**Background**

A rental firm hires out small tracked farm transporters to fruit growers, landscapers and builders. Its workshop builds its own decks and power units. It needs what goes underneath: a rubber track undercarriage without a power unit. Hirers turn the machines on the spot, run them into kerbs and bring them back caked in mud, to be cleaned with a pressure washer. The firm needs 200 undercarriages a year.

**Goals**

- Carry 1,000 kg, which includes deck, power unit and goods.
- Travel at up to 4 km/h and climb a 20° slope fully laden.
- Steer by a difference in speed between the tracks, up to turning on the spot.
- Press on the ground with no more than 30 kPa when laden.
- Take full pull until a laden track slips, at 0.7 of the weight on it.
- Take a kerb strike of 5.2 kN upward at either end of a track.
- Need no greasing of the wheels that run in mud, and have no more than eight grease points in all.
- Let yard staff tighten or change a track with hand tools.

**Constraints**

- Width up to 1,250 mm, height up to 550 mm, mass up to 480 kg.
- At least 150 mm of ground clearance between the tracks.
- It runs on the endless tracks that the firm stocks: 320 mm wide, 90 mm pitch, 43 links. They are driven through windows between steel cores. Inside are two rows of guide horns, 38 mm high and 68 mm apart between centres, with a flat path on each side. From that path to the lug tips is 62 mm.
- Power arrives by one ISO 606 16A roller chain a side, from above or from along the chassis.
- The firm adds chain guards, brake and stop button.

---

**What a hirer does to it**

With 440 kg estimated for the chassis, the laden machine weighs 1,440 kg, or 7 kN a side. On a crest, one roller wheel may carry all of that.

A slipping track pulls 0.7 × 7 = 4.9 kN. Climbing 20° with a tenth of the weight as rolling resistance takes about 3.1 kN a track. Driving ahead, with the sprockets leading, the pull runs round the idler in both strands, so with 3 kN of preload the idler sees 2 × 4.9 + 3 = 12.8 kN. The kerb adds 5.2 kN upward.

**Twelve teeth, and room inside the loop**

Steering needs two separate drive shafts. A 12-tooth sprocket has a pitch radius of 12 × 90 / 2π = 172 mm, so slip takes 840 N·m and the climb about 530 N·m. Eight teeth would cut the torque by a third. Their root radius would be only 94 mm, though, and the outer bearing, which sits partly inside the track loop, reaches 112 mm from the axis.

The chain wheel has 20 teeth and a pitch diameter of 162 mm; at slip the chain pulls 840 / 0.0812 = 10.35 kN. A 28-tooth wheel would lower that pull. Its tips would reach down to 150 mm above ground, and plates that cover them would break the clearance limit.

**Two bearings and an overhung sprocket**

The chain wheel runs between two plates, where it is protected and its load is shared. The sprocket hangs outside, so it comes off without opening the bearings.

With the chain led back, the outer bearing takes 7.9 × 324 / 184 + 10.35 × 76.5 / 184 = 18.2 kN. A UCFL208 is rated at 17.8 kN static, so the outer unit is a UCFL211, rated at 29.2 kN. With a kerb strike as well it sees 20.4 kN. The inner unit carries at most about 8.5 kN and stays a UCFL208.

The shaft is tempered 42CrMo4, 55 mm under the outer unit and 40 mm under the inner one. Its worst section is the 44 mm neck inside the chain wheel's hub. With the chain led up, 738 N·m over 8,363 mm³ gives 88 MPa of bending, or 124 MPa together with the torque, before notches. Involute splines carry both wheels.

Bolts in clearance holes could let the outer unit creep, so two 10 mm dowels take its shear: 20,400 / (2 × 78.5) = 130 MPa. Their holes are drilled and reamed through the unit into the plate, once the shaft is square.

The shafts end 64 mm apart at the chassis' middle. That leaves little to gain from a gauge under 790 mm.

**Rollers that live in mud**

Four rollers a side stand 308 mm apart, with one carrier above. At 4 km/h a rigid row is enough; bogies would add pivots in the mud. The end rollers are 924 mm apart, so the mean pressure is 14.13 kN / (2 × 0.32 × 0.924 m²) = 23.9 kPa.

All ten rollers are alike. Two ductile iron wheels, 180 mm across, straddle the horns and turn separately on a fixed shaft. Each has a 6305 bearing near its tread and a 6007 in its neck. With 7 kN on one wheel the 6305 takes 5.5 kN against 11.6. Cassette mud seals and gasketed caps keep the grease in.

**Holding the track on in a turn**

When the machine turns on the spot, the horns push sideways. A wear-plate bar between them meets a horn after 6.6 mm, before a roller wheel does at 7.5 mm. It hangs on three bolted hangers, so it can be replaced.

If one frame lug of 12.7 mm plate alone took 4.9 kN, it would see 4.9 × 107 / 1,505 mm³ = about 350 MPa, which is its yield. I rely on the bar to spread the load and on the wheels to join in after another 0.9 mm. A bolted hanger of that plate would see even more at its hole, 4.9 × 71 / 820 mm³ = about 420 MPa, and a push at the bar's very end adds to both. Hangers and lugs are therefore 19.05 mm thick. A push 154 mm beyond an end hanger, on a 308 mm span, loads that hanger 1.5 times as much; 1.5 × (12.7 / 19.05)² = 0.67 still brings the 420 MPa down to 280 and the 350 to 233. The lugs bend the beams' walls as well, which is one reason to make those 6.35 mm thick. Hangers, lugs and walls must all pass a test before release.

**A screw instead of a recoil spring**

The idler's fork has a square stem that slides in a sleeve on top of the side beam, level with the idler's axis. In the beam itself it would lie 57 mm lower, and the track would bend it with 12.8 × 57 = 730 N·m at every hard pull ahead.

An M24 screw sets the tension. A spring would have to hold 12.8 kN without giving way, and only 72 mm is free between the screw's tail and the carrier post. The price is that nothing yields when a stone gets into the track. That is still open: before release I must work out what a stone does to the screw, the bearings and the track. If they can't take it, the carrier must move forward to make room for a spring.

Drawn in by 76 mm, the idler gives about 146 mm of slack for changing a track, a little under twice its travel because the lower strand slopes. It can go 24 mm beyond its normal place as the track wears. There, a kerb bends the stem with 5.2 × 262 = 1,362 N·m, or 121 MPa.

**The frame**

Side beams are 76.2 × 50.8 mm tube with 6.35 mm walls and cross members 63.5 mm square with 4.76 mm walls, all in S355. The two tracks already take 140 kg, so tube rather than solid bar keeps the rest light. One roller with 7 kN near mid-span bends a beam at about 75 MPa. Half the payload at the middle of a cross member gives about 50 MPa.

Each drive's forces reach the beam through the front cross member. Its end caps therefore run on as 200 mm gussets along the beams' outer walls.

With 7.94 mm gussets on 4.76 mm beam walls, and the chain led upward, I estimate a stress swing of 250 MPa at the gussets' welds in a climb. At slip that grows by 840 / 530 to about 400 MPa, over the steel's yield of 355. So the gussets are 12.7 mm thick and the beams' walls 6.35 mm. The gusset gains 1.6 times in section and the beam 20,100 / 16,300 mm³ = 1.23 times. Counting only the lesser gain, 250 / 1.23 = 203 MPa is left in a climb and 400 / 1.23 = 325 MPa at slip. The front roller's outer wheel passes the gusset with 4 mm to spare, as much as any roller wheel has beside its housing.

**Processes at 200 a year**

Tube is sawn and plate laser-cut, so the frame needs a welding jig but no forming tools. Roller wheels (4,000 a year), housings, idlers and sprockets are sand cast with draft and then machined. Idler treads and sprocket teeth run on steel cores and are induction hardened; roller treads run on rubber and stay soft. Shafts are turned, with ground seats. The 4,000 hub caps justify a press tool. Tracks, bearings, seals and fasteners are bought. There are no cables or hoses.

**Building and servicing**

The frame is welded and painted first. Rollers, guide bars and forks follow as finished units. In each drive the chain wheel is held between its plates while the shaft goes through; then come the spacer, outer unit and inner unit. The dowels go in before the sprocket blocks access, and the tracks go on last.

A 36 mm and a 17 mm spanner tighten a track. A new outer bearing needs fresh dowel holes reamed on the other diagonal, which is workshop work.

**Check against the brief**

- Payload 1,000 kg: met for a load centred on the chassis, with 75 MPa in a beam and 50 MPa in a cross member against 355 of yield, and 5.5 kN on a roller bearing rated at 11.6.
- 4 km/h: the drive shafts turn at 62 rpm; met if the power unit supplies it.
- 20° climb: strength met, life to be tested. With the chain led upward, I estimate a stress swing of 203 MPa at the front gusset's welds, against 355 of yield and 271 MPa for 100,000 laden climbs. This is the frame's weakest point.
- Steering: to be tested on the spot, together with the guide bar's hangers and lugs and the beam walls above them; contact length over gauge is 1.17.
- Ground pressure: met, 23.9 kPa of the 30 allowed, on average with the load centred. A centre of gravity more than 924 / 6 × (30 / 23.9 − 1) = 39 mm fore or aft of the rollers' middle takes one end past 30, so the deck's place must be worked out with the firm.
- Full pull: met for the drive bearings, with 18.2 kN on a unit rated at 29.2. To be tested at the front gusset's welds, where I estimate 325 MPa against the steel's yield of 355. Before release, the gussets and the beam walls under them must pass a test at slip and climb.
- Kerb: to be tested. The tension screw is hardest worked, at an estimated 490 MPa against 650 of yield.
- Greasing: met, six points of the eight allowed, none on a roller or idler. Seal life is to be tested, in mud and under a pressure washer.
- Tightening or changing a track with hand tools: to be tested.
- Width 1,110 mm of 1,250 and height 483 mm of 550: met.
- Mass: about 440 kg by estimate, with a limit of 480, to be weighed.
- Clearance: met, 175 mm under the bearing plates and 250 mm under the cross members, where 150 is asked.
- 16A chain: met, with teeth 15 mm wide for its 15.75 mm between plates.
- Stocked track: met for pitch, links and horns, by the 12 teeth, the idler's place and the 6.6 mm beside the guide bar. The windows are drawn 34 mm wide for a 28 mm sprocket and a 32 mm idler, and must be measured on one of the firm's tracks.

The frame has no deck holes, so the workshop must provide its own mounts on the cross members.

design.py (build123d, millimetres) builds the pieces and their assembly, and ends with product, the parts list, where each made piece names the folder of its shop programs. Its other words: bodies: what moves as one, the first standing still; joins: how the copies of a body hold; joints: a tree, each at 0 in the pose drawn; stops: copies that meet at the end of a range; couples: gears, screws, belts and cables; rolls: how it runs on the floor; order: each copy with the way it comes from, and how far; show: about six seconds of the product at work; along: threaded on before the wire is fixed; part_of: the larger machine; carries: the load of its use; yearly: how many are made in a year; spec: the ratings, loads, sizes and flows of such a product. Part 1 of 2:

FILE: design.py
"""Rubber track undercarriage: two chain-driven tracks on a welded frame, sold without power unit."""
import math

from build123d import *


# Layout: x across, y from the drive axis toward the idlers, z up from the lug tips
GAUGE = 790
SIDES = {"left": -1, "right": 1}
DRIVE_Z = 270
FIRST_ROLLER_Y, ROLLER_STEP, ROLLERS_A_SIDE = 250, 308, 4
CARRIER_Y = 660
IDLER_Y = 1416  # where 43 links are taut
SLIDE_IN, SLIDE_TAUT, SLIDE_OUT = 76, 4, 24  # the idler's travel: right in, hard against a new track, and with a worn one
LEAD_IN = 0.8

# Track 320 x 90 x 43; heights count outward from the roller path
PITCH, LINKS, TRACK_W = 90, 43, 320
CORD_H, LUG_H = 21, 62
BAND = [(0, 0), (112, 0), (118, 4), (TRACK_W / 2, -1), (TRACK_W / 2, 15), (134, 16), (131, 14), (122, 16), (100, 29), (20, 29), (18, 20), (0, 20)]
LUG_FLANK = [(5.5, LUG_H), (11, 34), (30, 8)]
LONG_LUG, SHORT_LUG = (TRACK_W - 2, 290), (232, 184)  # length at foot and tip
WINDOW_W = 34
CORE_FLANK = [(17, -6), (17, 0), (20, 3), (26, 21)]  # half the width of a core's drive bar, by height
HORN_X, HORN_H, HORN_FOOT, HORN_TIP = 34, 38, (28, 38), (14, 16)  # guide horns
FIRST_LONG_LUG = {"left": 3, "right": 30}

# Frame; tube and plate in the nearest inch stock
BEAM_W, BEAM_H, BEAM_WALL, TUBE_WALL, TUBE_R = 76.2, 50.8, 6.35, 4.76, 8
CROSS, STEM, BRACE_W = 63.5, 50.8, 38.1
THIN, PLATE, THICK = 4.76, 12.7, 15.88
FRONT_Y, REAR_Y, BEAM_END_Y = 187, 1104, 1204
CAP_LAND, CAP_R = 3, 6
GUSSET_T, GUSSET_L, GUSSET_LAP, GUSSET_TAIL = 12.7, 200, 38, 20  # the cross member's cap runs on aft as a gusset on the beam's outer wall
DRAIN_D = 5  # vents each closed tube
FRONT_BRACE, REAR_BRACE = (78, 45), (105, 35)  # length along the cross member, angle to it
SLEEVE_Y, SLEEVE_NIPPLE_Z, NOTCH_W, NOTCH_H = 862, 220, 12, 6  # the sleeve's grease nipple and drain
POST_W, POST_H, POST_TAP, POST_DRILL = 38.1, 41.275, 16, 22
SADDLE_W = 46
BRACKET_X = (92, 214)  # inner faces of the two plates
BRACKET_R, BRACKET_TOP, BRACKET_BOTTOM, BRACKET_SLOPE, BRACKET_JAW, BRACKET_HOLE = 104, 98, 95, 30, 25, 66
OUTER_NOSE = 12  # the outer plate reaches so much further forward
# The guide bar fills the gap between the horns to 6.6 a side, so it takes the side force of a turn before the wheels do, at 7.5.
# To lie on it, the three spans would need 15 mm more track than the taut loop has
GUIDE_GAP, GUIDE_W, GUIDE_NOSE, GUIDE_TIP_W, GUIDE_BOLT_Z, HANGER_W, LUG_W, EYE_T = 24, 36, 60, 16, 165, 44, 56, 19.05
M12, M12_CORE, M12_CLEAR, M14, M14_CLEAR, M16, M16_CLEAR, M24, M24_CLEAR = 12, 10.2, 13.5, 14, 14.5, 16, 17, 24, 25
NIPPLE_D = 6  # DIN 71412

# Roller, along its axis from the middle: each wheel turns on two bearings of its own, on a shaft that stands still
WHEEL_D, WHEEL_W, WHEEL_X, RIM_T = 180, 50, 55, 7
WEB_FROM, WEB_TO, HUB_D, HUB_TO = 67, 75, 92, 102
NECK_D, NECK_FROM, WHEEL_LAND_D = 80, 27, 55
RIBS, RIB_T, RIB_TO = 3, 6, 91
DRAFT, CAST_R = 2, 3
CAP_D, CAP_T, DOME_D, DOME_H, DOME_FOOT_D = 96, 1.21, 42, 8, 59
CAP_PCD, CAP_SCREW, CAP_HOLE, CAP_TAP, CAP_DRILL = 76, 6, 6.6, 13, 17
GASKET_BORE, GASKET_T = 63, 0.5
# One laden side, 7 kN, on a single wheel puts 5.5 kN on its 6305 (C0 11.6 kN) and 1.5 kN on its 6007 (C0 10.2 kN)
ROLLER_BEARING, ROLLER_BEARING_X = (25, 62, 17), 80  # 6305-2RS C3, clamped by the nut
NECK_BEARING, NECK_BEARING_X, END_FLOAT = (35, 62, 14), 42, 0.3  # 6007-2RS C3, free to slide
ROLLER_SEAL, ROLLER_SHOULDER_D, ROLLER_STOP_D, ROLLER_STOP_L = (40, 68, 12), 33, 44, 3
ROLLER_THREAD, ROLLER_THREAD_PITCH, ROLLER_END, WHEEL_NUT = 20, 1.5, 109, (35, 9.6)
HOUSING_D, FOOT_H, FOOT_T, FOOT_L, FOOT_W, FOOT_BOLTS, SPOT_D = 66, 35, 15.5, 124, 46, 96, 25
ROLLER_TURNS = [-50, 5, -70, 10, -60, 20, -60, 0, -60, -60]

IDLER_D, IDLER_W, IDLER_RIM, IDLER_WEB, IDLER_HUB_D, IDLER_HUB_L = 260, 32, 12, 10, 92, 102
IDLER_HOLES, IDLER_HOLE_D, IDLER_HOLE_PCD = 6, 40, 164
IDLER_BEARING, IDLER_SEAL, IDLER_LAND_D = (30, 72, 19), (40, 75, 12), 64  # 6306-2RS C3
IDLER_BEARING_X, SPACER_OVER = 17, 0.1  # the spacer is so much longer than the hub's land, so that the nuts put no load on the balls
SPACER_RIB_D, SPACER_RIB_W = 61, 6  # the rib holds the spacer in line until the axle is in
FORK_GAP, AXLE_L, AXLE_SHIM = 112, 230, (30, 42, 1.5)  # DIN 988; picked to fill the welded fork and to line the idler up with the rollers
ARM_R, ARM_H, CLAMP_WASHER_D, CROSSHEAD_H, CROSSHEAD_W, FORK_REACH = 38, 50, 64, 60, 152, 138
AXLE_HOLE = 30.5
# The stem has 3.2 of room in its sleeve. Two of its faces carry a pair of strips, and the sleeve's seam runs between one pair;
# their gauge is picked to suit each sleeve once the frame is welded, for 0.6 to 1 of play.
STRIP_W, STRIP_T, STRIP_STEP, STRIP_SHORT, STRIP_NOSE = 10, 2.28, 24, 8, 0.6
PLUG, PLUG_L, PLUG_SINK_D = 44.45, 30, 26
SCREW_PITCH, SCREW_COLLAR_D, SCREW_COLLAR_L, SCREW_TAIL, SCREW_HEX, SCREW_HEX_L = 3, 36, 10, 40, 17, 18
SCREW_WAIST_D, SCREW_WAIST_L, SCREW_WAIST_RAMP = 20, 10, 4  # the screw steadies the stem's tail and bends most at its collar, where this waist ends in a fillet
SCREW_NECK_L, SCREW_PIN = 10, (6, 32)  # ISO 8752; the slackened lock nut stops on this pin, and then draws the idler in

# Drive, along its axis from the chassis' middle
SHAFT_D, SHAFT_FROM, SHAFT_STUB_D, SHAFT_STUB_L, SHAFT_END = 40, 32, 24, 8, 481
# As a laden track slips with the chain led aft, the outer unit carries 18.2 kN (C0 29.2 kN), and the shaft under it 68 MPa
SHAFT_BODY_D, SHAFT_NECK_D, SHAFT_NECK_L, SHAFT_NECK_RAMP, SHAFT_FILLET = 55, 44, 17, 6, 2.5
SPLINE_MODULE, SPLINE_TEETH, SPLINE_ANGLE = 1.25, 38, 25  # involute and of full depth, as a gear hob cuts it; 20 MPa on its flanks at most
SPLINE_PLAY, SPLINE_LEAD_IN = 0.1, 2.5
INNER_UNIT = dict(length=175, bolts=144, hole=16, d=100, flange=15, height=36, race=80, bore=SHAFT_D, ring=53, ends=(2, 51.2), screw=8)  # UCFL208
OUTER_UNIT = dict(length=224, bolts=184, hole=19, d=130, flange=18, height=43, race=100, bore=SHAFT_BODY_D, ring=69, ends=(2.8, 58.4), screw=10)  # UCFL211
UNIT_PAD, UNIT_EDGE_R, UNIT_RIB_T, UNIT_RIB = 2, 1.5, 4, [(38, 27), (62, 17)]
DOWEL_D, DOWEL_L, DOWEL_IN, DOWEL_DRILL, DOWEL_AT = 10, 24, 9.5, 11, (69, 21)  # two locate the outer unit
SET_SCREW_ANGLES, SET_SCREW_IN = (30, 150), 8.5
CHAIN_PITCH, CHAIN_ROLLER, CHAIN_TEETH, CHAIN_TIP_D, CHAIN_TOOTH_W = 25.4, 15.88, 20, 175, 15  # ISO 606 16A
CHAIN_TOOTH_X, CHAIN_RELIEF = 140, (10, 2.5)
CHAIN_X, CHAIN_HUB_D, CHAIN_HUB_L = 128, 76, 54
SPACER_D = 56  # holds the chain wheel against the shaft's shoulder; the outer insert is locked where the welded bracket puts it
TEETH, TOOTH_H, TOOTH_ROOT_W, TOOTH_TIP_W, TOOTH_R, SPROCKET_W = 12, 24, 32, 16, 4, 28
SPROCKET_RIM, SPROCKET_WEB, SPROCKET_HUB_D, SPROCKET_HUB_L = 16, 14, 76, 80
SPROCKET_HOLES, SPROCKET_HOLE_D, SPROCKET_HOLE_PCD = 6, 50, 174

# Fits and standard sizes
SLIP, TUBE_PLAY, SEAT_SHORT = 0.03, 0.1, 2  # a seat ends short of its hub, so that the nut clamps the hub
FIT_G6, FIT_N7 = -0.014, -0.024  # bearing seats: sliding under the ring that stands, tight round the one that turns
SHAFT_PRESS, DOWEL_FIT = 0.05, 0.02
SEAL_SUNK, SEAL_RAMP, RAMP_ANGLE = 0.5, 2, 20  # a seal lies just inside its bore, and its sleeve goes on over a ramp
CENTRE_D = 7  # centre holes, 60 degrees
HEX = {12: (18, 7.5, 10.8), 14: (21, 8.8, 12.8), 16: (24, 10, 14.8), 24: (36, 15, 21.5)}  # flats, head, nut
WASHER = {12: (12.2, 21.1, 2.5), 14: (14.2, 24.1, 3), 16: (16.2, 27.4, 3.5)}  # DIN 127 B
NYLOC_H = 28  # ISO 7040 M24

# Worked out from the above
WHEEL_R = WHEEL_D / 2
ROLLER_Z = LUG_H + WHEEL_R
ROLLER_YS = [FIRST_ROLLER_Y + k * ROLLER_STEP for k in range(ROLLERS_A_SIDE)]
HANGER_YS = [y + ROLLER_STEP / 2 for y in ROLLER_YS[:-1]]
BEAM_BOTTOM = ROLLER_Z + FOOT_H + PLATE
BEAM_TOP = BEAM_BOTTOM + BEAM_H
BEAM_Y = FRONT_Y + TUBE_R  # set back from the sprocket's teeth
BEAM_L = BEAM_END_Y - BEAM_Y
BEAM_DRAIN = (BEAM_Y + BEAM_END_Y) / 2 - HANGER_YS[0] - LUG_W
GUIDE_Z = LUG_H + GUIDE_GAP
CROSS_Z = BEAM_TOP + CROSS / 2
FRONT_CROSS_L, REAR_CROSS_L = GAUGE + BEAM_W, GAUGE - CROSS
CARRIER_Z = BEAM_TOP + POST_H + FOOT_H
CROSSHEAD_Y = IDLER_Y - FORK_REACH - THICK
SLEEVE_L = CROSSHEAD_Y - SLIDE_IN - TUBE_R - SLEEVE_Y
PLUG_Y = SLEEVE_Y + SCREW_COLLAR_L + SLIDE_IN
STEM_Y = PLUG_Y + PLUG_L
STEM_L = CROSSHEAD_Y - STEM_Y
STEM_OFF = STRIP_T / 2  # the strips put stem and screw so far beside and below the sleeve's middle
STRIP_L = STEM_L - 2 * STRIP_SHORT
SCREW_L = SCREW_COLLAR_L + SLIDE_IN + SLIDE_OUT + PLUG_L + 2 * SCREW_PITCH
ROOT_R = PITCH * TEETH / (2 * math.pi) - CORD_H
CHAIN_PCD = CHAIN_PITCH / math.sin(math.pi / CHAIN_TEETH)
INNER_UNIT_X, OUTER_UNIT_X = BRACKET_X[0], BRACKET_X[1] + THICK
CHAIN_TOOTH_Z = CHAIN_TOOTH_X - CHAIN_X
SPACER_X = INNER_UNIT_X - INNER_UNIT["ends"][0]
SHAFT_BODY = (CHAIN_X + CHAIN_HUB_L, (GAUGE - SPROCKET_HUB_L) / 2)
SPLINE_D, SPLINE_WIDTH = SPLINE_MODULE * SPLINE_TEETH, SPLINE_MODULE * math.pi / 2
SPLINE_SHAFT = (SPLINE_D - 2.5 * SPLINE_MODULE, SPLINE_D + 2 * SPLINE_MODULE)  # minor and major diameters
SPLINE_HUB = (SPLINE_D - 2 * SPLINE_MODULE, SPLINE_D + 2.5 * SPLINE_MODULE)
SLOPE, RAMP = math.tan(math.radians(DRAFT)), math.tan(math.radians(RAMP_ANGLE))


def on_circle(r, angle, centre=(0, 0)):
    return centre[0] + r * math.cos(math.radians(angle)), centre[1] + r * math.sin(math.radians(angle))


def both_ends(half):
    """A contour (r, z) from one end to the other, out of its half at z > 0."""
    return [(r, -z) for r, z in reversed(half)] + half


def half_section(points, rounds=(), radius=CAST_R):
    """The face (r, z) of a round piece, with the corners in rounds filleted."""
    with BuildSketch() as face:
        with BuildLine():
            Polyline(*points, close=True)
        make_face()
        if rounds:
            fillet([v for v in face.vertices() if any(math.dist((v.X, v.Y), p) < 1e-4 for p in rounds)], radius)
    return Plane.XZ * face.sketch


def bush(bore, outside, length, edge=LEAD_IN, ramp=0):
    """The contour of a ring that stands on z = 0, with its four edges broken, or with a seal's ramp at each end of its outside."""
    a, b = bore / 2, outside / 2
    low, long = (ramp * RAMP, ramp) if ramp else (edge, edge)
    return [(a, edge), (a + edge, 0), (b - low, 0), (b, long), (b, length - long), (b - low, length), (a + edge, length), (a, length - edge)]


def mirrored(points):
    return [(r, -z) for r, z in points]


def shaft(contour):
    """The closed contour of a solid shaft with a centre hole at each end."""
    (_, z0), (_, z1), depth = contour[0], contour[-1], CENTRE_D / 2 / math.tan(math.radians(30))
    return [(0, z0 + depth), (CENTRE_D / 2, z0), *contour, (CENTRE_D / 2, z1), (0, z1 - depth)]


def threaded_end(d, pitch, shoulder, end):
    """Relief, thread and chamfer, from a shoulder to the shaft's end."""
    root, relief = d / 2 - 0.75 * pitch, shoulder + 1.5 * pitch
    return [(root, shoulder), (root, relief), (d / 2, relief + d / 2 - root), (d / 2, end - (d / 2 - root)), (root, end)]


def bore_step(d, floor, mouth, edge=LEAD_IN):
    """A seat in a hub, from its shoulder to its lead-in."""
    return [(d / 2, floor), (d / 2, mouth - math.copysign(edge, mouth - floor)), (d / 2 + edge, mouth)]


def spline_flank(minor, major, width):
    """Three points on the involute flank of a spline tooth that lies on +x; width is the tooth's on the pitch circle."""
    pitch_r = SPLINE_D / 2
    base_r = pitch_r * math.cos(math.radians(SPLINE_ANGLE))

    def involute(r):
        return math.sqrt((r / base_r) ** 2 - 1) - math.acos(base_r / r)

    return [(r, math.degrees(width / 2 / pitch_r + involute(pitch_r) - involute(r))) for r in (minor / 2, (minor + major) / 4, major / 2)]


def spline_section(diameters, width):
    flank, step = spline_flank(*diameters, width), 360 / SPLINE_TEETH
    (low, foot), _, (high, top) = flank
    arcs = [[(r, -a) for r, a in flank], [(high, -top), (high, 0), (high, top)], flank[::-1], [(low, foot), (low, step / 2), (low, step - foot)]]
    with BuildSketch() as face:
        with BuildLine():
            for k in range(SPLINE_TEETH):
                for arc in arcs:
                    ThreePointArc(*[on_circle(r, a + (k + 0.5) * step) for r, a in arc])
        make_face()
    return face.sketch


def tube_section(w, h, wall=TUBE_WALL):
    with BuildSketch() as face:
        RectangleRounded(w, h, TUBE_R)
        RectangleRounded(w - 2 * wall, h - 2 * wall, TUBE_R - wall, mode=Mode.SUBTRACT)
    return face.sketch


# ---------------------------------------------------------------- track

LOOP = [((0, DRIVE_Z), ROOT_R), ((IDLER_Y, CROSS_Z), IDLER_D / 2), ((ROLLER_YS[-1], ROLLER_Z), WHEEL_R), ((ROLLER_YS[0], ROLLER_Z), WHEEL_R)]


def loop_runs():
    """The roller path: for each wheel, the straight that leaves it (start, outward angle, length) and the bend round the next (centre, radius, degrees)."""
    pairs = list(zip(LOOP, LOOP[1:] + LOOP[:1]))
    angles = [math.degrees(math.atan2(b[1] - a[1], b[0] - a[0]) + math.acos((ra - rb) / math.dist(a, b))) for (a, ra), (b, rb) in pairs]
    return [(on_circle(ra, angle, a), angle, math.dist(on_circle(ra, angle, a), on_circle(rb, angle, b)), b, rb, (angle - following) % 360)
            for ((a, ra), (b, rb)), angle, following in zip(pairs, angles, angles[1:] + angles[:1])]


RUNS = loop_runs()
CORD_L = sum(length + (r + CORD_H) * math.radians(wrap) for _, _, length, _, r, wrap in RUNS)
SPROCKET_TURN = RUNS[0][1] - 180 / TEETH


def path_plane(point, angle):
    """On the roller path: x across, y along the track, z outward."""
    return Plane((0, *point), x_dir=(1, 0, 0), z_dir=(0, *on_circle(1, angle)))


def link_plane(link):
    s = link * CORD_L / LINKS
    for start, angle, length, centre, r, wrap in RUNS:
        if s <= length:
            return path_plane(on_circle(s, angle - 90, start), angle)
        turned = math.degrees((s - length) / (r + CORD_H))
        if turned <= wrap:
            return path_plane(on_circle(r, angle - turned, centre), angle - turned)
        s -= length + (r + CORD_H) * math.radians(wrap)


def lug(foot_l, tip_l):
    tip, _, foot = LUG_FLANK
    with BuildPart() as part:
        with BuildSketch(Plane.YZ):
            with BuildLine():
                ThreePointArc(*LUG_FLANK)
                ThreePointArc(*[(-y, z) for y, z in LUG_FLANK])
                Line(tip, (-tip[0], tip[1]))
                Line(foot, (-foot[0], foot[1]))
            make_face()
        extrude(amount=foot_l / 2, both=True)
        with BuildSketch(Plane.XZ):
            Polygon((-foot_l / 2, foot[1]), (foot_l / 2, foot[1]), (tip_l / 2, LUG_H), (-tip_l / 2, LUG_H), align=None)
        extrude(amount=foot[0], both=True, mode=Mode.INTERSECT)
    return part.part


def horns():
    with BuildPart() as part:
        for x in (-HORN_X, HORN_X):
            for z, size in ((3, HORN_FOOT), (-HORN_H, HORN_TIP)):
                with BuildSketch(Plane.XY.offset(z)):
                    with Locations((x, 0)):
                        Rectangle(*size)
            loft(ruled=True)
    return part.part


def window(link):
    """The opening between one link's core and the next; the cores keep their width round the wheels."""
    near = [link_plane(link).from_local_coords((-WINDOW_W / 2, y, z)) for y, z in CORE_FLANK]
    far = [link_plane((link + 1) % LINKS).from_local_coords((-WINDOW_W / 2, -y, z)) for y, z in reversed(CORE_FLANK)]
    with BuildPart() as part:
        extrude(Face(Wire.make_polygon(near + far)), amount=WINDOW_W, dir=(1, 0, 0))
    return part.part


def make_track(first_long):
    """Endless track, long and short lugs in turn; its steel cores and cords are drawn as one with the rubber"""
    band = half_section(BAND[1:-1] + [(-x, z) for x, z in reversed(BAND[1:-1])])
    lugs = lug(*LONG_LUG), lug(*SHORT_LUG)
    pair, windows = horns(), [window(k) for k in range(LINKS)]
    kinds = [int((k - first_long) % LINKS % 2 == 1 or (k - first_long) % LINKS == LINKS - 1) for k in range(LINKS)]
    with BuildPart() as part:
        for start, angle, length, centre, r, wrap in RUNS:
            leaving = path_plane(start, angle)
            extrude(leaving * band, amount=length, dir=leaving.y_dir)
            revolve(path_plane(on_circle(r, angle, centre), angle) * band, Axis((0, *centre), (-1, 0, 0)), wrap)
        add([link_plane(k) * lugs[kind] for k, kind in enumerate(kinds)] + [link_plane(k) * pair for k in range(LINKS)])
        add(windows, mode=Mode.SUBTRACT)
    return part.part


def make_left_track():
    return make_track(FIRST_LONG_LUG["left"])


def make_right_track():
    return make_track(FIRST_LONG_LUG["right"])


# ---------------------------------------------------------------- frame; tubes lie along z with +y up

def drained_tube(w, h, length, drain=0, wall=TUBE_WALL):
    with BuildPart() as part:
        extrude(tube_section(w, h, wall), amount=length / 2, both=True)
        with Locations(Plane((0, -h / 2, drain), z_dir=(0, -1, 0))):
            Hole(DRAIN_D / 2, 2 * wall)
    return part.part


def make_side_beam():
    return drained_tube(BEAM_W, BEAM_H, BEAM_L, BEAM_DRAIN, BEAM_WALL)


def make_front_cross_member():
    return drained_tube(CROSS, CROSS, FRONT_CROSS_L)


def make_rear_cross_member():
    return drained_tube(CROSS, CROSS, REAR_CROSS_L)


def brace_cuts(leg, angle):
    """Where the two mitres cross a brace's axis, and their angles; its long side lies at +x."""
    long_side = leg / math.cos(math.radians(angle))
    return [(BRACE_W / 2 / math.tan(math.radians(angle)), angle - 90), (long_side - BRACE_W / 2 * math.tan(math.radians(angle)), angle)]


def brace(leg, angle):
    """Its vent is in the short side, which faces into the corner."""
    cuts = brace_cuts(leg, angle)
    with BuildPart() as part:
        extrude(tube_section(BRACE_W, STEM), amount=leg / math.cos(math.radians(angle)))
        for (z, mitre), keep in zip(cuts, (Keep.TOP, Keep.BOTTOM)):
            split(bisect_by=Plane((0, 0, z), z_dir=(-math.tan(math.radians(mitre)), 0, 1)), keep=keep)
        with Locations(Plane((-BRACE_W / 2, 0, (cuts[0][0] + cuts[1][0]) / 2), z_dir=(-1, 0, 0))):
            Hole(DRAIN_D / 2, 2 * TUBE_WALL)
    return part.part


def make_front_brace():
    return brace(*FRONT_BRACE)


def make_rear_brace():
    return brace(*REAR_BRACE)


SLEEVE_NIPPLE = Plane((0, CROSS / 2, SLEEVE_NIPPLE_Z), z_dir=(0, 1, 0))


def make_sleeve():
    with BuildPart() as part:
        extrude(tube_section(CROSS, CROSS), amount=SLEEVE_L)
        with Locations(SLEEVE_NIPPLE):
            Hole(NIPPLE_D / 2, 2 * TUBE_WALL)
    return part.part


def plate(w, h, thickness, r, holes=(), d=0):
    with BuildPart() as part:
        with BuildSketch():
            RectangleRounded(w, h, r)
            if holes:
                with Locations(*holes):
                    Circle(d / 2, mode=Mode.SUBTRACT)
        extrude(amount=thickness)
    return part.part


FOOT_HOLES = [(-FOOT_BOLTS / 2, 0), (FOOT_BOLTS / 2, 0)]


def make_beam_cap():
    return plate(BEAM_W - 2 * CAP_LAND, BEAM_H - 2 * CAP_LAND, THIN, CAP_R)


def make_cross_cap():
    """About the front cross member's axis. Welded all round, it closes that tube and leads its torque into the side beam; its tail, at +x, ends at half the beam's height."""
    edge, bottom = CROSS / 2 - CAP_LAND, -CROSS / 2 - GUSSET_LAP
    tail = GUSSET_L - edge
    with BuildPart() as part:
        with BuildSketch() as outline:
            Polygon((-edge, bottom), (tail, bottom), (tail, bottom + GUSSET_TAIL), (CROSS / 2, edge), (-edge, edge), align=None)
            fillet(outline.vertices(), CAP_R)
        extrude(amount=GUSSET_T)
    return part.part


def make_thrust_plate():
    """Closes the sleeve; water leaves it by the notch."""
    side = CROSS - 2 * CAP_LAND
    with BuildPart() as part:
        with BuildSketch():
            RectangleRounded(side, side, CAP_R)
            with Locations((STEM_OFF, -STEM_OFF)):
                Circle(M24_CLEAR / 2, mode=Mode.SUBTRACT)
            with Locations((0, -side / 2)):
                RectangleRounded(NOTCH_W, 2 * NOTCH_H, NOTCH_H / 2, mode=Mode.SUBTRACT)
        extrude(amount=PLATE)
    return part.part


def make_saddle():
    return plate(FOOT_L, SADDLE_W, PLATE, CAP_R, FOOT_HOLES, M12)


def make_carrier_post():
    with BuildPart() as part:
        Box(FOOT_L, POST_W, POST_H, align=(Align.CENTER, Align.CENTER, Align.MAX))
        with Locations(*FOOT_HOLES):
            Hole(M12 / 2, POST_TAP)
            Hole(M12_CORE / 2, POST_DRILL)
    return part.part


def bracket_outline(nose, bolts, clear):
    """About the drive axis; its jaw takes the front cross member."""
    under, over, back, knee = BEAM_TOP - DRIVE_Z, BEAM_TOP + CROSS - DRIVE_Z, FRONT_Y + CROSS - TUBE_R, INNER_UNIT["bolts"] / 2
    top, bottom = [(-nose - math.sqrt(BRACKET_R ** 2 - z ** 2), z) for z in (BRACKET_TOP, -BRACKET_BOTTOM)]
    with BuildSketch() as outline:
        with BuildLine():
            ThreePointArc(top, (-nose - BRACKET_R, 0), bottom)
            Polyline(bottom, (knee, -BRACKET_BOTTOM), (back, under - BRACKET_JAW), (back, under), (FRONT_Y, under), (FRONT_Y, over), (FRONT_Y - BRACKET_SLOPE, BRACKET_TOP), top)
        make_face()
        fillet(outline.vertices().sort_by_distance((FRONT_Y, under, 0))[0], TUBE_R / 2)
        fillet(outline.vertices().group_by(Axis.Y)[0], knee)
        Circle(BRACKET_HOLE / 2, mode=Mode.SUBTRACT)
        with GridLocations(bolts, 0, 2, 1):
            Circle(clear / 2, mode=Mode.SUBTRACT)
    return outline.sketch


def make_bracket_plate():
    with BuildPart() as part:
        extrude(bracket_outline(0, INNER_UNIT["bolts"], M14_CLEAR), amount=THICK)
    return part.part


DOWELS = [DOWEL_AT, (-DOWEL_AT[0], -DOWEL_AT[1])]


def outer_plate(side):
    """Its dowel holes are blind, in the face toward the track; they are made at assembly, through the outer unit."""
    with BuildPart() as part:
        extrude(bracket_outline(OUTER_NOSE, OUTER_UNIT["bolts"], M16_CLEAR), amount=side * THICK)
        with Locations(*[Plane((side * y, z, side * THICK), z_dir=(0, 0, side)) for y, z in DOWELS]):
            Hole((DOWEL_D - DOWEL_FIT) / 2, DOWEL_DRILL)
    return part.part


def make_left_outer_plate():
    return outer_plate(SIDES["left"])


def make_right_outer_plate():
    return outer_plate(SIDES["right"])


def eye_plate(width, reach):
    """About its bolt; its welded edge lies at y = reach."""
    with BuildPart() as part:
        with BuildSketch():
            Circle(width / 2)
            Rectangle(width, reach, align=(Align.CENTER, Align.MIN))
            Circle(M12_CLEAR / 2, mode=Mode.SUBTRACT)
        extrude(amount=EYE_T)
    return part.part


def make_guide_lug():
    return eye_plate(LUG_W, BEAM_BOTTOM - GUIDE_BOLT_Z)


def make_guide_hanger():
    return eye_plate(HANGER_W, GUIDE_BOLT_Z - GUIDE_Z - THICK)


def make_guide_bar():
    """A rail between the horns; its pointed ends lie under the end rollers, which hold the track down there."""
    end = (ROLLER_YS[-1] - ROLLER_YS[0]) / 2
    edge = [(-end, GUIDE_TIP_W / 2), (GUIDE_NOSE - end, GUIDE_W / 2), (end - GUIDE_NOSE, GUIDE_W / 2), (end, GUIDE_TIP_W / 2)]
    with BuildPart() as part:
        with BuildSketch() as outline:
            Polygon(*mirrored(edge), *edge[::-1], align=None)
            fillet(outline.vertices(), CAP_R)
        extrude(amount=THICK)
    return part.part


# ---------------------------------------------------------------- roller

STOP_X, STOP_BORE = FOOT_W / 2 - ROLLER_STOP_L, ROLLER_STOP_D + 1
HOUSING_BORE = [*bore_step(ROLLER_SEAL[0], -FOOT_W / 2, STOP_X, 0.5), (STOP_BORE / 2, STOP_X), (STOP_BORE / 2, FOOT_W / 2)]


def housing_casting():
    """Barrel and foot; the foot lies toward +y, with stock on its face."""
    low = FOOT_H - FOOT_T - 1.5
    with BuildPart() as part:
        with BuildSketch() as outline:
            Circle(HOUSING_D / 2)
            with Locations((0, low)):
                Rectangle(FOOT_L, FOOT_H + 2 - low, align=(Align.CENTER, Align.MIN))
            fillet([v for v in outline.vertices() if abs(v.Y - low) < 1e-6], CAST_R)
        for way in (1, -1):
            extrude(outline.sketch, amount=FOOT_W / 2, dir=(0, 0, way), taper=1.2)
    return part.part


def make_roller_housing():
    """Holds the roller's shaft, which is pressed in up to its stop."""
    with BuildPart() as part:
        add(housing_casting())
        split(bisect_by=Plane.XZ.offset(-FOOT_H), keep=Keep.TOP)
        revolve(half_section([(0, -FOOT_W / 2), *HOUSING_BORE, (0, FOOT_W / 2)]), Axis.Z, mode=Mode.SUBTRACT)
        with Locations(Plane.XZ.offset(FOOT_T - FOOT_H)):
            with Locations(*FOOT_HOLES):
                Cylinder(SPOT_D / 2, 5, align=(Align.CENTER, Align.CENTER, Align.MIN), mode=Mode.SUBTRACT)
                Hole(M12_CLEAR / 2, FOOT_T)
    return part.part


SEAL_X, NUT_X, NECK_BEARING_TO = NECK_FROM + SEAL_SUNK + ROLLER_SEAL[2], ROLLER_BEARING_X + ROLLER_BEARING[2], NECK_BEARING_X + NECK_BEARING[2]
PRESS_R, SLEEVE_SEAT_R = (ROLLER_SEAL[0] + SHAFT_PRESS) / 2, (ROLLER_SEAL[0] - SLIP) / 2
NECK_JOURNAL_R, JOURNAL_R = (NECK_BEARING[0] + FIT_G6) / 2, (ROLLER_BEARING[0] + FIT_G6) / 2
NECK_SHOULDER, THREAD_X = NECK_BEARING_X - END_FLOAT, NUT_X - SEAT_SHORT
ROLLER_STUB = [(SLEEVE_SEAT_R, NECK_SHOULDER - SEAL_RAMP), (SLEEVE_SEAT_R - SEAL_RAMP * RAMP, NECK_SHOULDER), (NECK_JOURNAL_R, NECK_SHOULDER), (NECK_JOURNAL_R, NECK_BEARING_TO + 1),
               (ROLLER_SHOULDER_D / 2, NECK_BEARING_TO + 4), (ROLLER_SHOULDER_D / 2, ROLLER_BEARING_X - 0.5), (ROLLER_SHOULDER_D / 2 - 0.5, ROLLER_BEARING_X), (JOURNAL_R, ROLLER_BEARING_X),
               (JOURNAL_R, THREAD_X - LEAD_IN), (JOURNAL_R - LEAD_IN, THREAD_X), *threaded_end(ROLLER_THREAD, ROLLER_THREAD_PITCH, THREAD_X, ROLLER_END)]
PRESSED_HALF = mirrored(ROLLER_STUB[::-1]) + [(SLEEVE_SEAT_R, -FOOT_W / 2 - 2), (PRESS_R, -FOOT_W / 2), (PRESS_R, STOP_X), (ROLLER_STOP_D / 2, STOP_X)]
STOP_HALF = [(ROLLER_STOP_D / 2, FOOT_W / 2 - 0.5), (ROLLER_STOP_D / 2 - 0.5, FOOT_W / 2), (SLEEVE_SEAT_R, FOOT_W / 2), *ROLLER_STUB]


def make_roller_shaft():
    with BuildPart() as part:
        revolve(half_section(shaft(PRESSED_HALF + STOP_HALF)), Axis.Z)
    return part.part


def ring(*sizes):
    with BuildPart() as part:
        revolve(half_section(bush(*sizes)), Axis.Z)
    return part.part


RIM_R, WHEEL_TO = WHEEL_R - RIM_T, WHEEL_X + WHEEL_W
WHEEL_BACK = [(NECK_D / 2, NECK_FROM), (NECK_D / 2 + (WEB_FROM - NECK_FROM) * SLOPE, WEB_FROM), (RIM_R - (WEB_FROM - WHEEL_X) * SLOPE, WEB_FROM), (RIM_R, WHEEL_X)]
WHEEL_DISH = [(RIM_R, WHEEL_TO), (RIM_R - (WHEEL_TO - RIB_TO) * SLOPE, RIB_TO), (HUB_D / 2 + (HUB_TO - RIB_TO) * SLOPE, RIB_TO), (HUB_D / 2, HUB_TO)]
WHEEL_TREAD = [(WHEEL_R - 1, WHEEL_X), (WHEEL_R, WHEEL_X + 1), (WHEEL_R, WHEEL_TO - 1), (WHEEL_R - 1, WHEEL_TO)]
CAP_BORE = [(WHEEL_LAND_D / 2, ROLLER_BEARING_X), *bore_step(ROLLER_BEARING[1] + FIT_N7, ROLLER_BEARING_X, HUB_TO, 0.5)]
NECK_BORE = [(WHEEL_LAND_D / 2, NECK_BEARING_TO), *bore_step(NECK_BEARING[1] + FIT_N7, NECK_BEARING_TO, SEAL_X, 0.5), *bore_step(ROLLER_SEAL[1], SEAL_X, NECK_FROM)]
CAP_HOLES = [on_circle(CAP_PCD / 2, 360 / RIBS * k) for k in range(RIBS)]


def wheel_pockets():
    """The three cast pockets between the ribs of the dish."""
    with BuildPart() as part:
        with BuildSketch(Plane.XY.offset(RIB_TO)) as outline:
            Circle(WHEEL_DISH[1][0])
            Circle(WHEEL_DISH[2][0], mode=Mode.SUBTRACT)
            with PolarLocations(RIM_R / 2, RIBS):
                Rectangle(RIM_R + 2, RIB_T, mode=Mode.SUBTRACT)
            fillet(outline.vertices(), 2 * CAST_R)
        extrude(amount=WEB_TO - RIB_TO, taper=DRAFT)
        fillet(part.edges().group_by(Axis.Z)[0], CAST_R)
    return part.part


def make_roller_wheel():
    """z is the distance from the roller's middle; each bearing and the seal stop on a shoulder."""
    with BuildPart() as part:
        revolve(half_section(WHEEL_BACK + WHEEL_TREAD + WHEEL_DISH + CAP_BORE[::-1] + NECK_BORE, WHEEL_BACK[1:3]), Axis.Z)
        add(wheel_pockets(), mode=Mode.SUBTRACT)
        with Locations(*[(x, y, HUB_TO) for x, y in CAP_HOLES]):
            Hole(CAP_SCREW / 2, CAP_TAP)
            Hole((CAP_SCREW - 1) / 2, CAP_DRILL)
    return part.part


def make_cap_gasket():
    """Oiled gasket paper."""
    with BuildPart() as part:
        with BuildSketch():
            Circle(HUB_D / 2)
            Circle(GASKET_BORE / 2, mode=Mode.SUBTRACT)
            with Locations(*CAP_HOLES):
                Circle(CAP_HOLE / 2, mode=Mode.SUBTRACT)
        extrude(amount=GASKET_T)
    return part.part


def cap_skin(lift, rim=CAP_D / 2, close=None):
    """The cap's section between its underside raised by lift and the height close: a flat flange, two equal arcs and a flat crown."""
    run = (DOME_FOOT_D - DOME_D) / 2
    r = (run ** 2 + DOME_H ** 2) / (4 * DOME_H)
    turn = math.degrees(math.asin(run / (2 * r)))
    crown, foot = (DOME_D / 2, DOME_H + CAP_T / 2 - r), (DOME_FOOT_D / 2, r + CAP_T / 2)
    a, b = r + lift - CAP_T / 2, r - lift + CAP_T / 2
    with BuildSketch() as face:
        with BuildLine():
            ThreePointArc(*[on_circle(a, 90 - turn * f, crown) for f in (0, 0.5, 1)])
            ThreePointArc(*[on_circle(b, 270 - turn * f, foot) for f in (1, 0.5, 0)])
            Polyline((DOME_FOOT_D / 2, lift), (rim, lift), (rim, close), (0, close), (0, DOME_H + lift), (DOME_D / 2, DOME_H + lift))
        make_face()
    return Plane.XZ * face.sketch


def make_hub_cap():
    with BuildPart() as part:
        revolve(cap_skin(CAP_T, close=-1), Axis.Z)
        revolve(cap_skin(0, CAP_D, close=-2), Axis.Z, mode=Mode.SUBTRACT)
        with Locations(*CAP_HOLES):
            Hole(CAP_HOLE / 2)
    return part.part


# ---------------------------------------------------------------- idler and tensioner

def disc_side(hub_d, hub_l, web, rim_r, rim_w):
    """One face of a cast wheel, from the hub's end over the web to the rim's side."""
    return [(hub_d / 2, hub_l / 2), (hub_d / 2 + (hub_l - web) / 2 * SLOPE, web / 2), (rim_r - (rim_w - web) / 2 * SLOPE, web / 2), (rim_r, rim_w / 2)]


def web_holes(count, d, pcd, web):
    """Cast holes that widen from the parting."""
    with BuildPart() as part:
        revolve(half_section([(0, -web), (d / 2 + web * SLOPE, -web), (d / 2, 0), (d / 2 + web * SLOPE, web), (0, web)]), Axis.Z)
    return [Pos(*on_circle(pcd / 2, 360 / count * (k + 0.5))) * part.part for k in range(count)]


IDLER_SIDE = disc_side(IDLER_HUB_D, IDLER_HUB_L, IDLER_WEB, IDLER_D / 2 - IDLER_RIM, IDLER_W)
IDLER_TREAD = [(IDLER_D / 2 - 2, IDLER_W / 2), (IDLER_D / 2, IDLER_W / 2 - 2)]
IDLER_LAND_X, IDLER_SEAL_X, COLLAR_X = IDLER_BEARING_X - SPACER_OVER / 2, IDLER_HUB_L / 2 - SEAL_SUNK - IDLER_SEAL[2], IDLER_BEARING_X + IDLER_BEARING[2]
IDLER_BORE = [(IDLER_LAND_D / 2, IDLER_LAND_X), *bore_step(IDLER_BEARING[1] + FIT_N7, IDLER_LAND_X, IDLER_SEAL_X, 0.5), *bore_step(IDLER_SEAL[1], IDLER_SEAL_X, IDLER_HUB_L / 2)]


def make_idler():
    half = IDLER_BORE + IDLER_SIDE + IDLER_TREAD
    with BuildPart() as part:
        revolve(half_section(both_ends(half), IDLER_SIDE[1:3] + mirrored(IDLER_SIDE[1:3]), 2 * CAST_R), Axis.Z)
        add(web_holes(IDLER_HOLES, IDLER_HOLE_D, IDLER_HOLE_PCD, IDLER_WEB), mode=Mode.SUBTRACT)
    return part.part


AXLE_R, AXLE_SHOULDER = (IDLER_BEARING[0] - SLIP) / 2, FORK_GAP / 2 + PLATE - SEAT_SHORT
IDLER_AXLE = [(AXLE_R, AXLE_SHOULDER - LEAD_IN), (AXLE_R - LEAD_IN, AXLE_SHOULDER), *threaded_end(M24, SCREW_PITCH, AXLE_SHOULDER, AXLE_L / 2)]
IDLER_COLLAR = (IDLER_BEARING[0] + TUBE_PLAY, IDLER_SEAL[0] - SLIP, FORK_GAP / 2 - AXLE_SHIM[2] - COLLAR_X, LEAD_IN, SEAL_RAMP)
SPACER_BORE = bore_step(IDLER_BEARING[0] + 3 * TUBE_PLAY, 0, IDLER_BEARING_X)[1:]
SPACER_SIDE = [(IDLER_SEAL[0] / 2 - 0.5, IDLER_BEARING_X), (IDLER_SEAL[0] / 2, IDLER_BEARING_X - 0.5), (IDLER_SEAL[0] / 2, SPACER_RIB_W / 2),
               (SPACER_RIB_D / 2 - 1, SPACER_RIB_W / 2), (SPACER_RIB_D / 2, SPACER_RIB_W / 2 - 1)]


def make_idler_axle():
    with BuildPart() as part:
        revolve(half_section(shaft(both_ends(IDLER_AXLE))), Axis.Z)
    return part.part


def make_idler_collar():
    return ring(*IDLER_COLLAR)


def make_idler_spacer():
    with BuildPart() as part:
        revolve(half_section(both_ends(SPACER_BORE + SPACER_SIDE)), Axis.Z)
    return part.part


def make_fork_stem():
    with BuildPart() as part:
        extrude(tube_section(STEM, STEM), amount=STEM_L)
    return part.part


def make_stem_strip():
    """Its nose, at x = 0, is ramped to lead the stem into the sleeve."""
    with BuildPart() as part:
        with BuildSketch(Plane.XZ):
            Polygon((0, 0), (STRIP_L, 0), (STRIP_L, STRIP_T), ((STRIP_T - STRIP_NOSE) / RAMP, STRIP_T), (0, STRIP_NOSE), align=None)
        extrude(amount=STRIP_W / 2, both=True)
    return part.part


def make_stem_plug():
    """The tension screw's nut; it butts against the stem's end, and its countersink clears the screw's fillet."""
    with BuildPart() as part:
        Box(PLUG, PLUG, PLUG_L, align=(Align.CENTER, Align.CENTER, Align.MIN))
        with Locations(Plane((0, 0, 0), z_dir=(0, 0, -1))):
            CounterSinkHole(M24 / 2, PLUG_SINK_D / 2, counter_sink_angle=90)
    return part.part


def make_crosshead():
    return plate(CROSSHEAD_W, CROSSHEAD_H, THICK, CAP_R)


def make_fork_arm():
    """About the axle; it narrows toward the crosshead at -x."""
    root = (-FORK_REACH, ARM_H / 2)
    touch = on_circle(ARM_R, math.degrees(math.atan2(root[1], root[0]) - math.acos(ARM_R / math.hypot(*root))))
    with BuildPart() as part:
        with BuildSketch():
            with BuildLine():
                ThreePointArc(touch, (ARM_R, 0), *mirrored([touch]))
                Polyline(touch, root, *mirrored([root, touch]))
            make_face()
            Circle(AXLE_HOLE / 2, mode=Mode.SUBTRACT)
        extrude(amount=PLATE)
    return part.part


def make_clamp_washer():
    """Carries an M24 nut across the wider bore of a fork arm or a sprocket."""
    with BuildPart() as part:
        with BuildSketch():
            Circle(CLAMP_WASHER_D / 2)
            Circle(M24_CLEAR / 2, mode=Mode.SUBTRACT)
        extrude(amount=PLATE)
    return part.part


SCREW_ROOT_R, SCREW_PIN_Z, SCREW_END = M24 / 2 - 0.75 * SCREW_PITCH, SCREW_TAIL + SCREW_NECK_L / 2 - 1, SCREW_TAIL + SCREW_NECK_L + SCREW_HEX_L
SCREW_WAIST_TO = SCREW_COLLAR_L + SCREW_WAIST_L
SCREW_WAIST = [(SCREW_WAIST_D / 2, SCREW_COLLAR_L), (SCREW_WAIST_D / 2, SCREW_WAIST_TO), (M24 / 2, SCREW_WAIST_TO + SCREW_WAIST_RAMP)]
SCREW_NOSE = [(SCREW_COLLAR_D / 2, SCREW_COLLAR_L - LEAD_IN), (SCREW_COLLAR_D / 2 - LEAD_IN, SCREW_COLLAR_L), *SCREW_WAIST, *threaded_end(M24, SCREW_PITCH, SCREW_COLLAR_L, SCREW_L)[-2:]]
SCREW_BACK = [(SCREW_COLLAR_D / 2, -LEAD_IN), (SCREW_COLLAR_D / 2 - LEAD_IN, 0), *threaded_end(M24, SCREW_PITCH, 0, SCREW_TAIL), (SCREW_ROOT_R, SCREW_END - 1), (SCREW_ROOT_R - 1, SCREW_END)]


def make_tension_screw():
    """z = 0 is the collar's face on the thrust plate; the tail takes a 17 mm spanner, and its lock nut a 36 mm ring spanner."""
    with BuildPart() as part:
        revolve(half_section(shaft(mirrored(SCREW_BACK[::-1]) + SCREW_NOSE), SCREW_WAIST[:1], SHAFT_FILLET), Axis.Z)
        with BuildSketch(Plane.XY.offset(SCREW_HEX_L - SCREW_END)):
            Circle(M24 / 2)
            RegularPolygon(SCREW_HEX / 2, 6, major_radius=False, mode=Mode.SUBTRACT)
        extrude(amount=-SCREW_HEX_L, mode=Mode.SUBTRACT)
        with Locations(Plane.XZ * Pos(0, -SCREW_PIN_Z)):
            Hole(SCREW_PIN[0] / 2)
    return part.part


# ---------------------------------------------------------------- drive

SEAT_R, BODY_R, NECK_R, SPLINE_R = (SHAFT_D - SLIP) / 2, (SHAFT_BODY_D - SLIP) / 2, SHAFT_NECK_D / 2, SPLINE_SHAFT[1] / 2
SPROCKET_END = (GAUGE + SPROCKET_HUB_L) / 2
SPLINES = [(CHAIN_X + SEAT_SHORT, SHAFT_BODY[0] - SHAFT_NECK_L), (SHAFT_BODY[1] + SHAFT_NECK_L, SPROCKET_END - SEAT_SHORT)]


def splined_seat(end, neck, shoulder):
    """From a spline's free end over its neck, in which the hob runs out, to the shoulder of the shaft's body."""
    way = math.copysign(1, shoulder - end)
    return [(SPLINE_R - 1.5, end), (SPLINE_R, end + 1.5 * way), (SPLINE_R, neck - SHAFT_NECK_RAMP * way), (NECK_R, neck), (NECK_R, shoulder), (BODY_R - 0.3, shoulder), (BODY_R, shoulder + 0.3 * way)]


DRIVE_SHAFT_IN = [(SHAFT_STUB_D / 2 - LEAD_IN, SHAFT_FROM), (SHAFT_STUB_D / 2, SHAFT_FROM + LEAD_IN), (SHAFT_STUB_D / 2, SHAFT_FROM + SHAFT_STUB_L),
                  (SEAT_R - LEAD_IN, SHAFT_FROM + SHAFT_STUB_L), (SEAT_R, SHAFT_FROM + SHAFT_STUB_L + LEAD_IN), (SEAT_R, SPLINES[0][0]), *splined_seat(*SPLINES[0], SHAFT_BODY[0])]
DRIVE_SHAFT_OUT = [*splined_seat(*SPLINES[1][::-1], SHAFT_BODY[1])[::-1], *threaded_end(M24, SCREW_PITCH, SPLINES[1][1], SHAFT_END)]
SHAFT_CORNERS = [(SEAT_R, SPLINES[0][0]), *((NECK_R, z) for z in SHAFT_BODY)]
DRIVE_SPACER = (SHAFT_D + 3 * TUBE_PLAY, SPACER_D, CHAIN_X - SPACER_X)


def make_drive_shaft():
    """z is the distance from the chassis' middle."""
    teeth = spline_section((SPLINE_SHAFT[0], SPLINE_SHAFT[1] + 0.4), SPLINE_WIDTH - SPLINE_PLAY)
    with BuildPart() as part:
        revolve(half_section(shaft(DRIVE_SHAFT_IN + DRIVE_SHAFT_OUT), SHAFT_CORNERS, SHAFT_FILLET), Axis.Z)
        for start, end in SPLINES:
            with BuildSketch(Plane.XY.offset(start)):
                Circle(BODY_R)
                add(teeth, mode=Mode.SUBTRACT)
            extrude(amount=end - start, mode=Mode.SUBTRACT)
    return part.part


def make_drive_spacer():
    return ring(*DRIVE_SPACER)


def hub_bore(z0, z1):
    """A splined hub before it is broached; its lead-ins clear the shaft's fillets."""
    r = SPLINE_HUB[0] / 2
    return [(r + SPLINE_LEAD_IN, z1), (r, z1 - SPLINE_LEAD_IN), (r, z0 + SPLINE_LEAD_IN), (r + SPLINE_LEAD_IN, z0)]


HUB_SPLINE = ((SPLINE_HUB[0] - 0.4, SPLINE_HUB[1]), SPLINE_WIDTH)

def chain_side(end, face, way):
    """One side of the chain wheel's blank, from the hub's end to the tooth tips."""
    hub, tip = CHAIN_HUB_D / 2, CHAIN_TIP_D / 2
    return [(hub - 1, end), (hub, end - way), (hub, face + 2 * way), (hub + 2, face), (tip - CHAIN_RELIEF[0], face), (tip, face - way * CHAIN_RELIEF[1])]


CHAIN_INNER, CHAIN_OUTER = chain_side(0, CHAIN_TOOTH_Z, -1), chain_side(CHAIN_HUB_L, CHAIN_TOOTH_Z + CHAIN_TOOTH_W, 1)


def chain_gap():
    """One ISO 606 tooth gap on the +x axis: a roller seat between two flank arcs that end beyond the tips."""
    seat, flank, half = 0.505 * CHAIN_ROLLER + 0.05, 0.12 * CHAIN_ROLLER * (CHAIN_TEETH + 2), (140 - 90 / CHAIN_TEETH) / 2
    centre = (CHAIN_PCD / 2, 0)
    pivot = on_circle(seat + flank, 180 - half, centre)
    side = [on_circle(flank, -half + turn, pivot) for turn in (0, 8, 16)]
    with BuildSketch() as face:
        with BuildLine():
            ThreePointArc(side[0], on_circle(seat, 180, centre), *mirrored(side[:1]))
            ThreePointArc(*side)
            ThreePointArc(*mirrored(side))
            Line(side[2], *mirrored(side[2:]))
        make_face()
    return face.sketch


def make_chain_wheel():
    with BuildPart() as part:
        revolve(half_section(CHAIN_INNER + CHAIN_OUTER[::-1] + hub_bore(0, CHAIN_HUB_L)), Axis.Z)
        gap = chain_gap()
        with BuildSketch(Plane.XY.offset(CHAIN_TOOTH_Z)):
            with PolarLocations(0, CHAIN_TEETH):
                add(gap)
        extrude(amount=CHAIN_TOOTH_W, mode=Mode.SUBTRACT)
        extrude(spline_section(*HUB_SPLINE), amount=CHAIN_HUB_L, mode=Mode.SUBTRACT)
    return part.part


SPROCKET_SIDE = disc_side(SPROCKET_HUB_D, SPROCKET_HUB_L, SPROCKET_WEB, ROOT_R - SPROCKET_RIM, SPROCKET_W)


def sprocket_casting(stock=0):
    """Twelve teeth for the 90 mm track; its cores lie on the rim between them."""
    foot = math.sqrt(ROOT_R ** 2 - (TOOTH_ROOT_W / 2) ** 2) - 1
    tooth = [(foot, TOOTH_ROOT_W / 2), (ROOT_R + TOOTH_H, TOOTH_TIP_W / 2)]
    side = [(SPROCKET_HUB_D / 2 - stock * SLOPE, SPROCKET_HUB_L / 2 + stock), *SPROCKET_SIDE[1:]]
    dish = half_section([*side, (side[-1][0], side[0][1])], side[1:3], 1.5 * CAST_R)
    with BuildPart() as part:
        with BuildSketch() as outline:
            Circle(ROOT_R)
            with PolarLocations(0, TEETH):
                Polygon(*mirrored(tooth), *tooth[::-1], align=None)
            fillet(outline.vertices(), TOOTH_R)
        for way in (1, -1):
            extrude(outline.sketch, amount=SPROCKET_W / 2, dir=(0, 0, way), taper=1.2)
        Cylinder(SPROCKET_HUB_D, SPROCKET_HUB_L + 2 * stock)
        for face in (dish, mirror(dish, Plane.XY, mode=Mode.PRIVATE)):
            revolve(face, Axis.Z, mode=Mode.SUBTRACT)
        add(web_holes(SPROCKET_HOLES, SPROCKET_HOLE_D, SPROCKET_HOLE_PCD, SPROCKET_WEB), mode=Mode.SUBTRACT)
    return part.part


def make_track_sprocket():
    half = SPROCKET_HUB_L / 2
    with BuildPart() as part:
        add(sprocket_casting())
        revolve(half_section([(0, half), *hub_bore(-half, half), (0, -half)]), Axis.Z, mode=Mode.SUBTRACT)
        extrude(spline_section(*HUB_SPLINE), amount=half, both=True, mode=Mode.SUBTRACT)
    return part.part


# ---------------------------------------------------------------- bought parts

def unit_nipple(unit):
    return Plane((*on_circle(unit["d"] / 2 - 1, 135), unit["height"] - 12), z_dir=(*on_circle(1, 135), 0))


def flange_housing(unit):
    """A two-bolt housing with its bolt pads, and with the insert's outer ring and seals."""
    r, ear, flange, height = unit["d"] / 2, (unit["length"] - unit["bolts"]) / 2, unit["flange"] - UNIT_PAD, unit["height"]
    race, inner = unit["race"] / 2, unit["ring"] / 2 + 0.1
    lean = math.degrees(math.acos((r - ear) / (unit["bolts"] / 2)))
    a, b = on_circle(r, lean), on_circle(ear, lean, (unit["bolts"] / 2, 0))
    with BuildPart() as part:
        with BuildSketch():
            with BuildLine():
                for way in (1, -1):
                    ThreePointArc((way * a[0], way * a[1]), (0, way * r), (-way * a[0], way * a[1]))
                    ThreePointArc((way * b[0], b[1]), (way * unit["length"] / 2, 0), (way * b[0], -b[1]))
                    for up in (1, -1):
                        Line((way * a[0], up * a[1]), (way * b[0], up * b[1]))
            make_face()
        extrude(amount=flange)
        fillet(part.edges().group_by(Axis.Z)[-1], UNIT_EDGE_R)
        revolve(half_section([(0, flange), (r - 2, flange), (r - 3, height), (0, height)], [(r - 3, height)], 4), Axis.Z)
        revolve(half_section([(0, 0), (race, 0), (race, 9), (inner, 9), (inner, height - 2), (race - 6, height - 2), (race - 5, height - 5), (race, height - 5), (race, height), (0, height)]),
                Axis.Z, mode=Mode.SUBTRACT)
        with GridLocations(unit["bolts"], 0, 2, 1):
            Cylinder(ear - UNIT_PAD, unit["flange"], align=(Align.CENTER, Align.CENTER, Align.MIN))
            Hole(unit["hole"] / 2)
        with Locations(unit_nipple(unit)):
            Hole(NIPPLE_D / 2, 8)
    return part.part


def make_flange_unit():
    """UCFL208; two ribs slope from its boss to each ear."""
    low, high = INNER_UNIT["flange"] - UNIT_PAD - 1, INNER_UNIT["height"] - 8
    with BuildPart() as part:
        add(flange_housing(INNER_UNIT))
        for way, up in ((1, 1), (1, -1), (-1, 1), (-1, -1)):
            root, tip = [Vector(way * x, up * y, low) for x, y in UNIT_RIB]
            with BuildSketch(Plane(root, x_dir=tip - root, z_dir=(tip - root).cross(Vector(0, 0, 1)))):
                Polygon((0, 0), ((tip - root).length, 0), (0, high - low), align=None)
            extrude(amount=UNIT_RIB_T / 2, both=True)
    return part.part


def make_outer_unit():
    """UCFL211; it comes with plain dowel seats, which are drilled and reamed together with its plate."""
    with BuildPart() as part:
        add(flange_housing(OUTER_UNIT))
        with Locations(*DOWELS):
            Hole((DOWEL_D + DOWEL_FIT) / 2)
    return part.part


def set_screw_plane(unit, angle, r):
    return Plane((*on_circle(r, angle), unit["ends"][1] - SET_SCREW_IN), z_dir=(*on_circle(1, angle), 0))


def insert_ring(unit):
    start, end = unit["ends"]
    with BuildPart() as part:
        revolve(half_section([(r, z + start) for r, z in bush(unit["bore"], unit["ring"], end - start)]), Axis.Z)
        with Locations(*[set_screw_plane(unit, a, unit["ring"] / 2) for a in SET_SCREW_ANGLES]):
            Hole(unit["screw"] / 2, 10)
    return part.part


def make_bearing(size, inner_d):
    return ring(size[0], inner_d, size[2], 0.3), ring(inner_d + 0.2, size[1], size[2], 0.3)


def make_seal(bore, outside, width):
    """Cassette mud seal, with the dirt at +z: a case with three lips, and the hardened sleeve that they run on, whose flange
    closes the case with a labyrinth. Both are steel and grip by a rubber skin, 0.3 over size when free and drawn pressed; the lips are left out"""
    a, b = (bore - SLIP - SHAFT_PRESS) / 2, (outside + SHAFT_PRESS) / 2
    with BuildPart() as case:
        revolve(half_section([(b - 0.5, 0), (b, 0.5), (b, width), (b - 2, width), (b - 2, width - 2.5), (a + 2.6, width - 2.5), (a + 2.6, 0)]), Axis.Z)
    with BuildPart() as sleeve:
        revolve(half_section([(a, 0), (a + 2.5, 0), (a + 2.5, width - 2), (b - 2.5, width - 2), (b - 2.5, width), (a + 0.5, width), (a, width - 0.5)]), Axis.Z)
    return case.part, sleeve.part


def make_wheel_nut():
    """Slotted bearing nut with a nylon ring."""
    outside, height = WHEEL_NUT
    with BuildPart() as part:
        add(ring(ROLLER_THREAD, outside, height, 0.5))
        with PolarLocations(outside / 2, 4):
            Box(4, 5, height, align=(Align.CENTER, Align.CENTER, Align.MIN), mode=Mode.SUBTRACT)
    return part.part


def make_axle_shim():
    with BuildPart() as part:
        Cylinder(AXLE_SHIM[1] / 2, AXLE_SHIM[2], align=(Align.CENTER, Align.CENTER, Align.MIN))
        Hole((AXLE_SHIM[0] + TUBE_PLAY) / 2)
    return part.part


def make_screw_pin():
    """Slotted spring pin, as its hole squeezes it."""
    d, length = SCREW_PIN
    with BuildPart() as part:
        revolve(half_section(both_ends([(d / 2 - 1.2, length / 2), (d / 2 - 0.4, length / 2), (d / 2 + 0.02, length / 2 - 1.2)])), Axis.Z)
        Box(d, 0.5, length, align=(Align.MIN, Align.CENTER, Align.CENTER), mode=Mode.SUBTRACT)
    return part.part


def make_dowel():
    with BuildPart() as part:
        Cylinder(DOWEL_D / 2, DOWEL_L, align=(Align.CENTER, Align.CENTER, Align.MIN))
        chamfer(part.edges().filter_by(GeomType.CIRCLE), 1)
    return part.part


def make_nipple():
    with BuildPart() as part:
        with BuildSketch():
            RegularPolygon(3.5, 6, major_radius=False)
        extrude(amount=3)
        revolve(half_section([(0, -6), (3, -6), (3, 3), (2.2, 5), (2.2, 6.5), (3.25, 8), (2.2, 10.5), (0, 10.5)]), Axis.Z)
    return part.part


def hexagon(d, height):
    """A hexagon head or nut blank on z = 0, with its corners turned off."""
    r = HEX[d][0] / 2
    corner = r / math.cos(math.radians(30))
    edge = (corner - r) * 0.8
    with BuildPart() as part:
        with BuildSketch():
            RegularPolygon(r, 6, major_radius=False)
        extrude(amount=height)
        revolve(half_section([(0, 0), (r, 0), (corner + 0.2, edge), (corner + 0.2, height - edge), (r, height), (0, height)]), Axis.Z, mode=Mode.INTERSECT)
    return part.part


def shank(d, length):
    return half_section([(0, 0), (0, -length), (d / 2 - 0.6, -length), (d / 2, 0.6 - length), (d / 2, 0)])


def make_bolt(d, length):
    with BuildPart() as part:
        add(hexagon(d, HEX[d][1]))
        revolve(shank(d, length), Axis.Z)
    return part.part


def make_nut(d):
    with BuildPart() as part:
        add(hexagon(d, HEX[d][2]))
        Hole(d / 2)
    return part.part


def make_nyloc():
    r = HEX[M24][0] / 2 - 1
    with BuildPart() as part:
        add(hexagon(M24, HEX[M24][2]))
        revolve(half_section([(0, 0), (r, 0), (r, NYLOC_H), (0, NYLOC_H)], [(r, NYLOC_H)]), Axis.Z)
        Hole(M24 / 2)
    return part.part
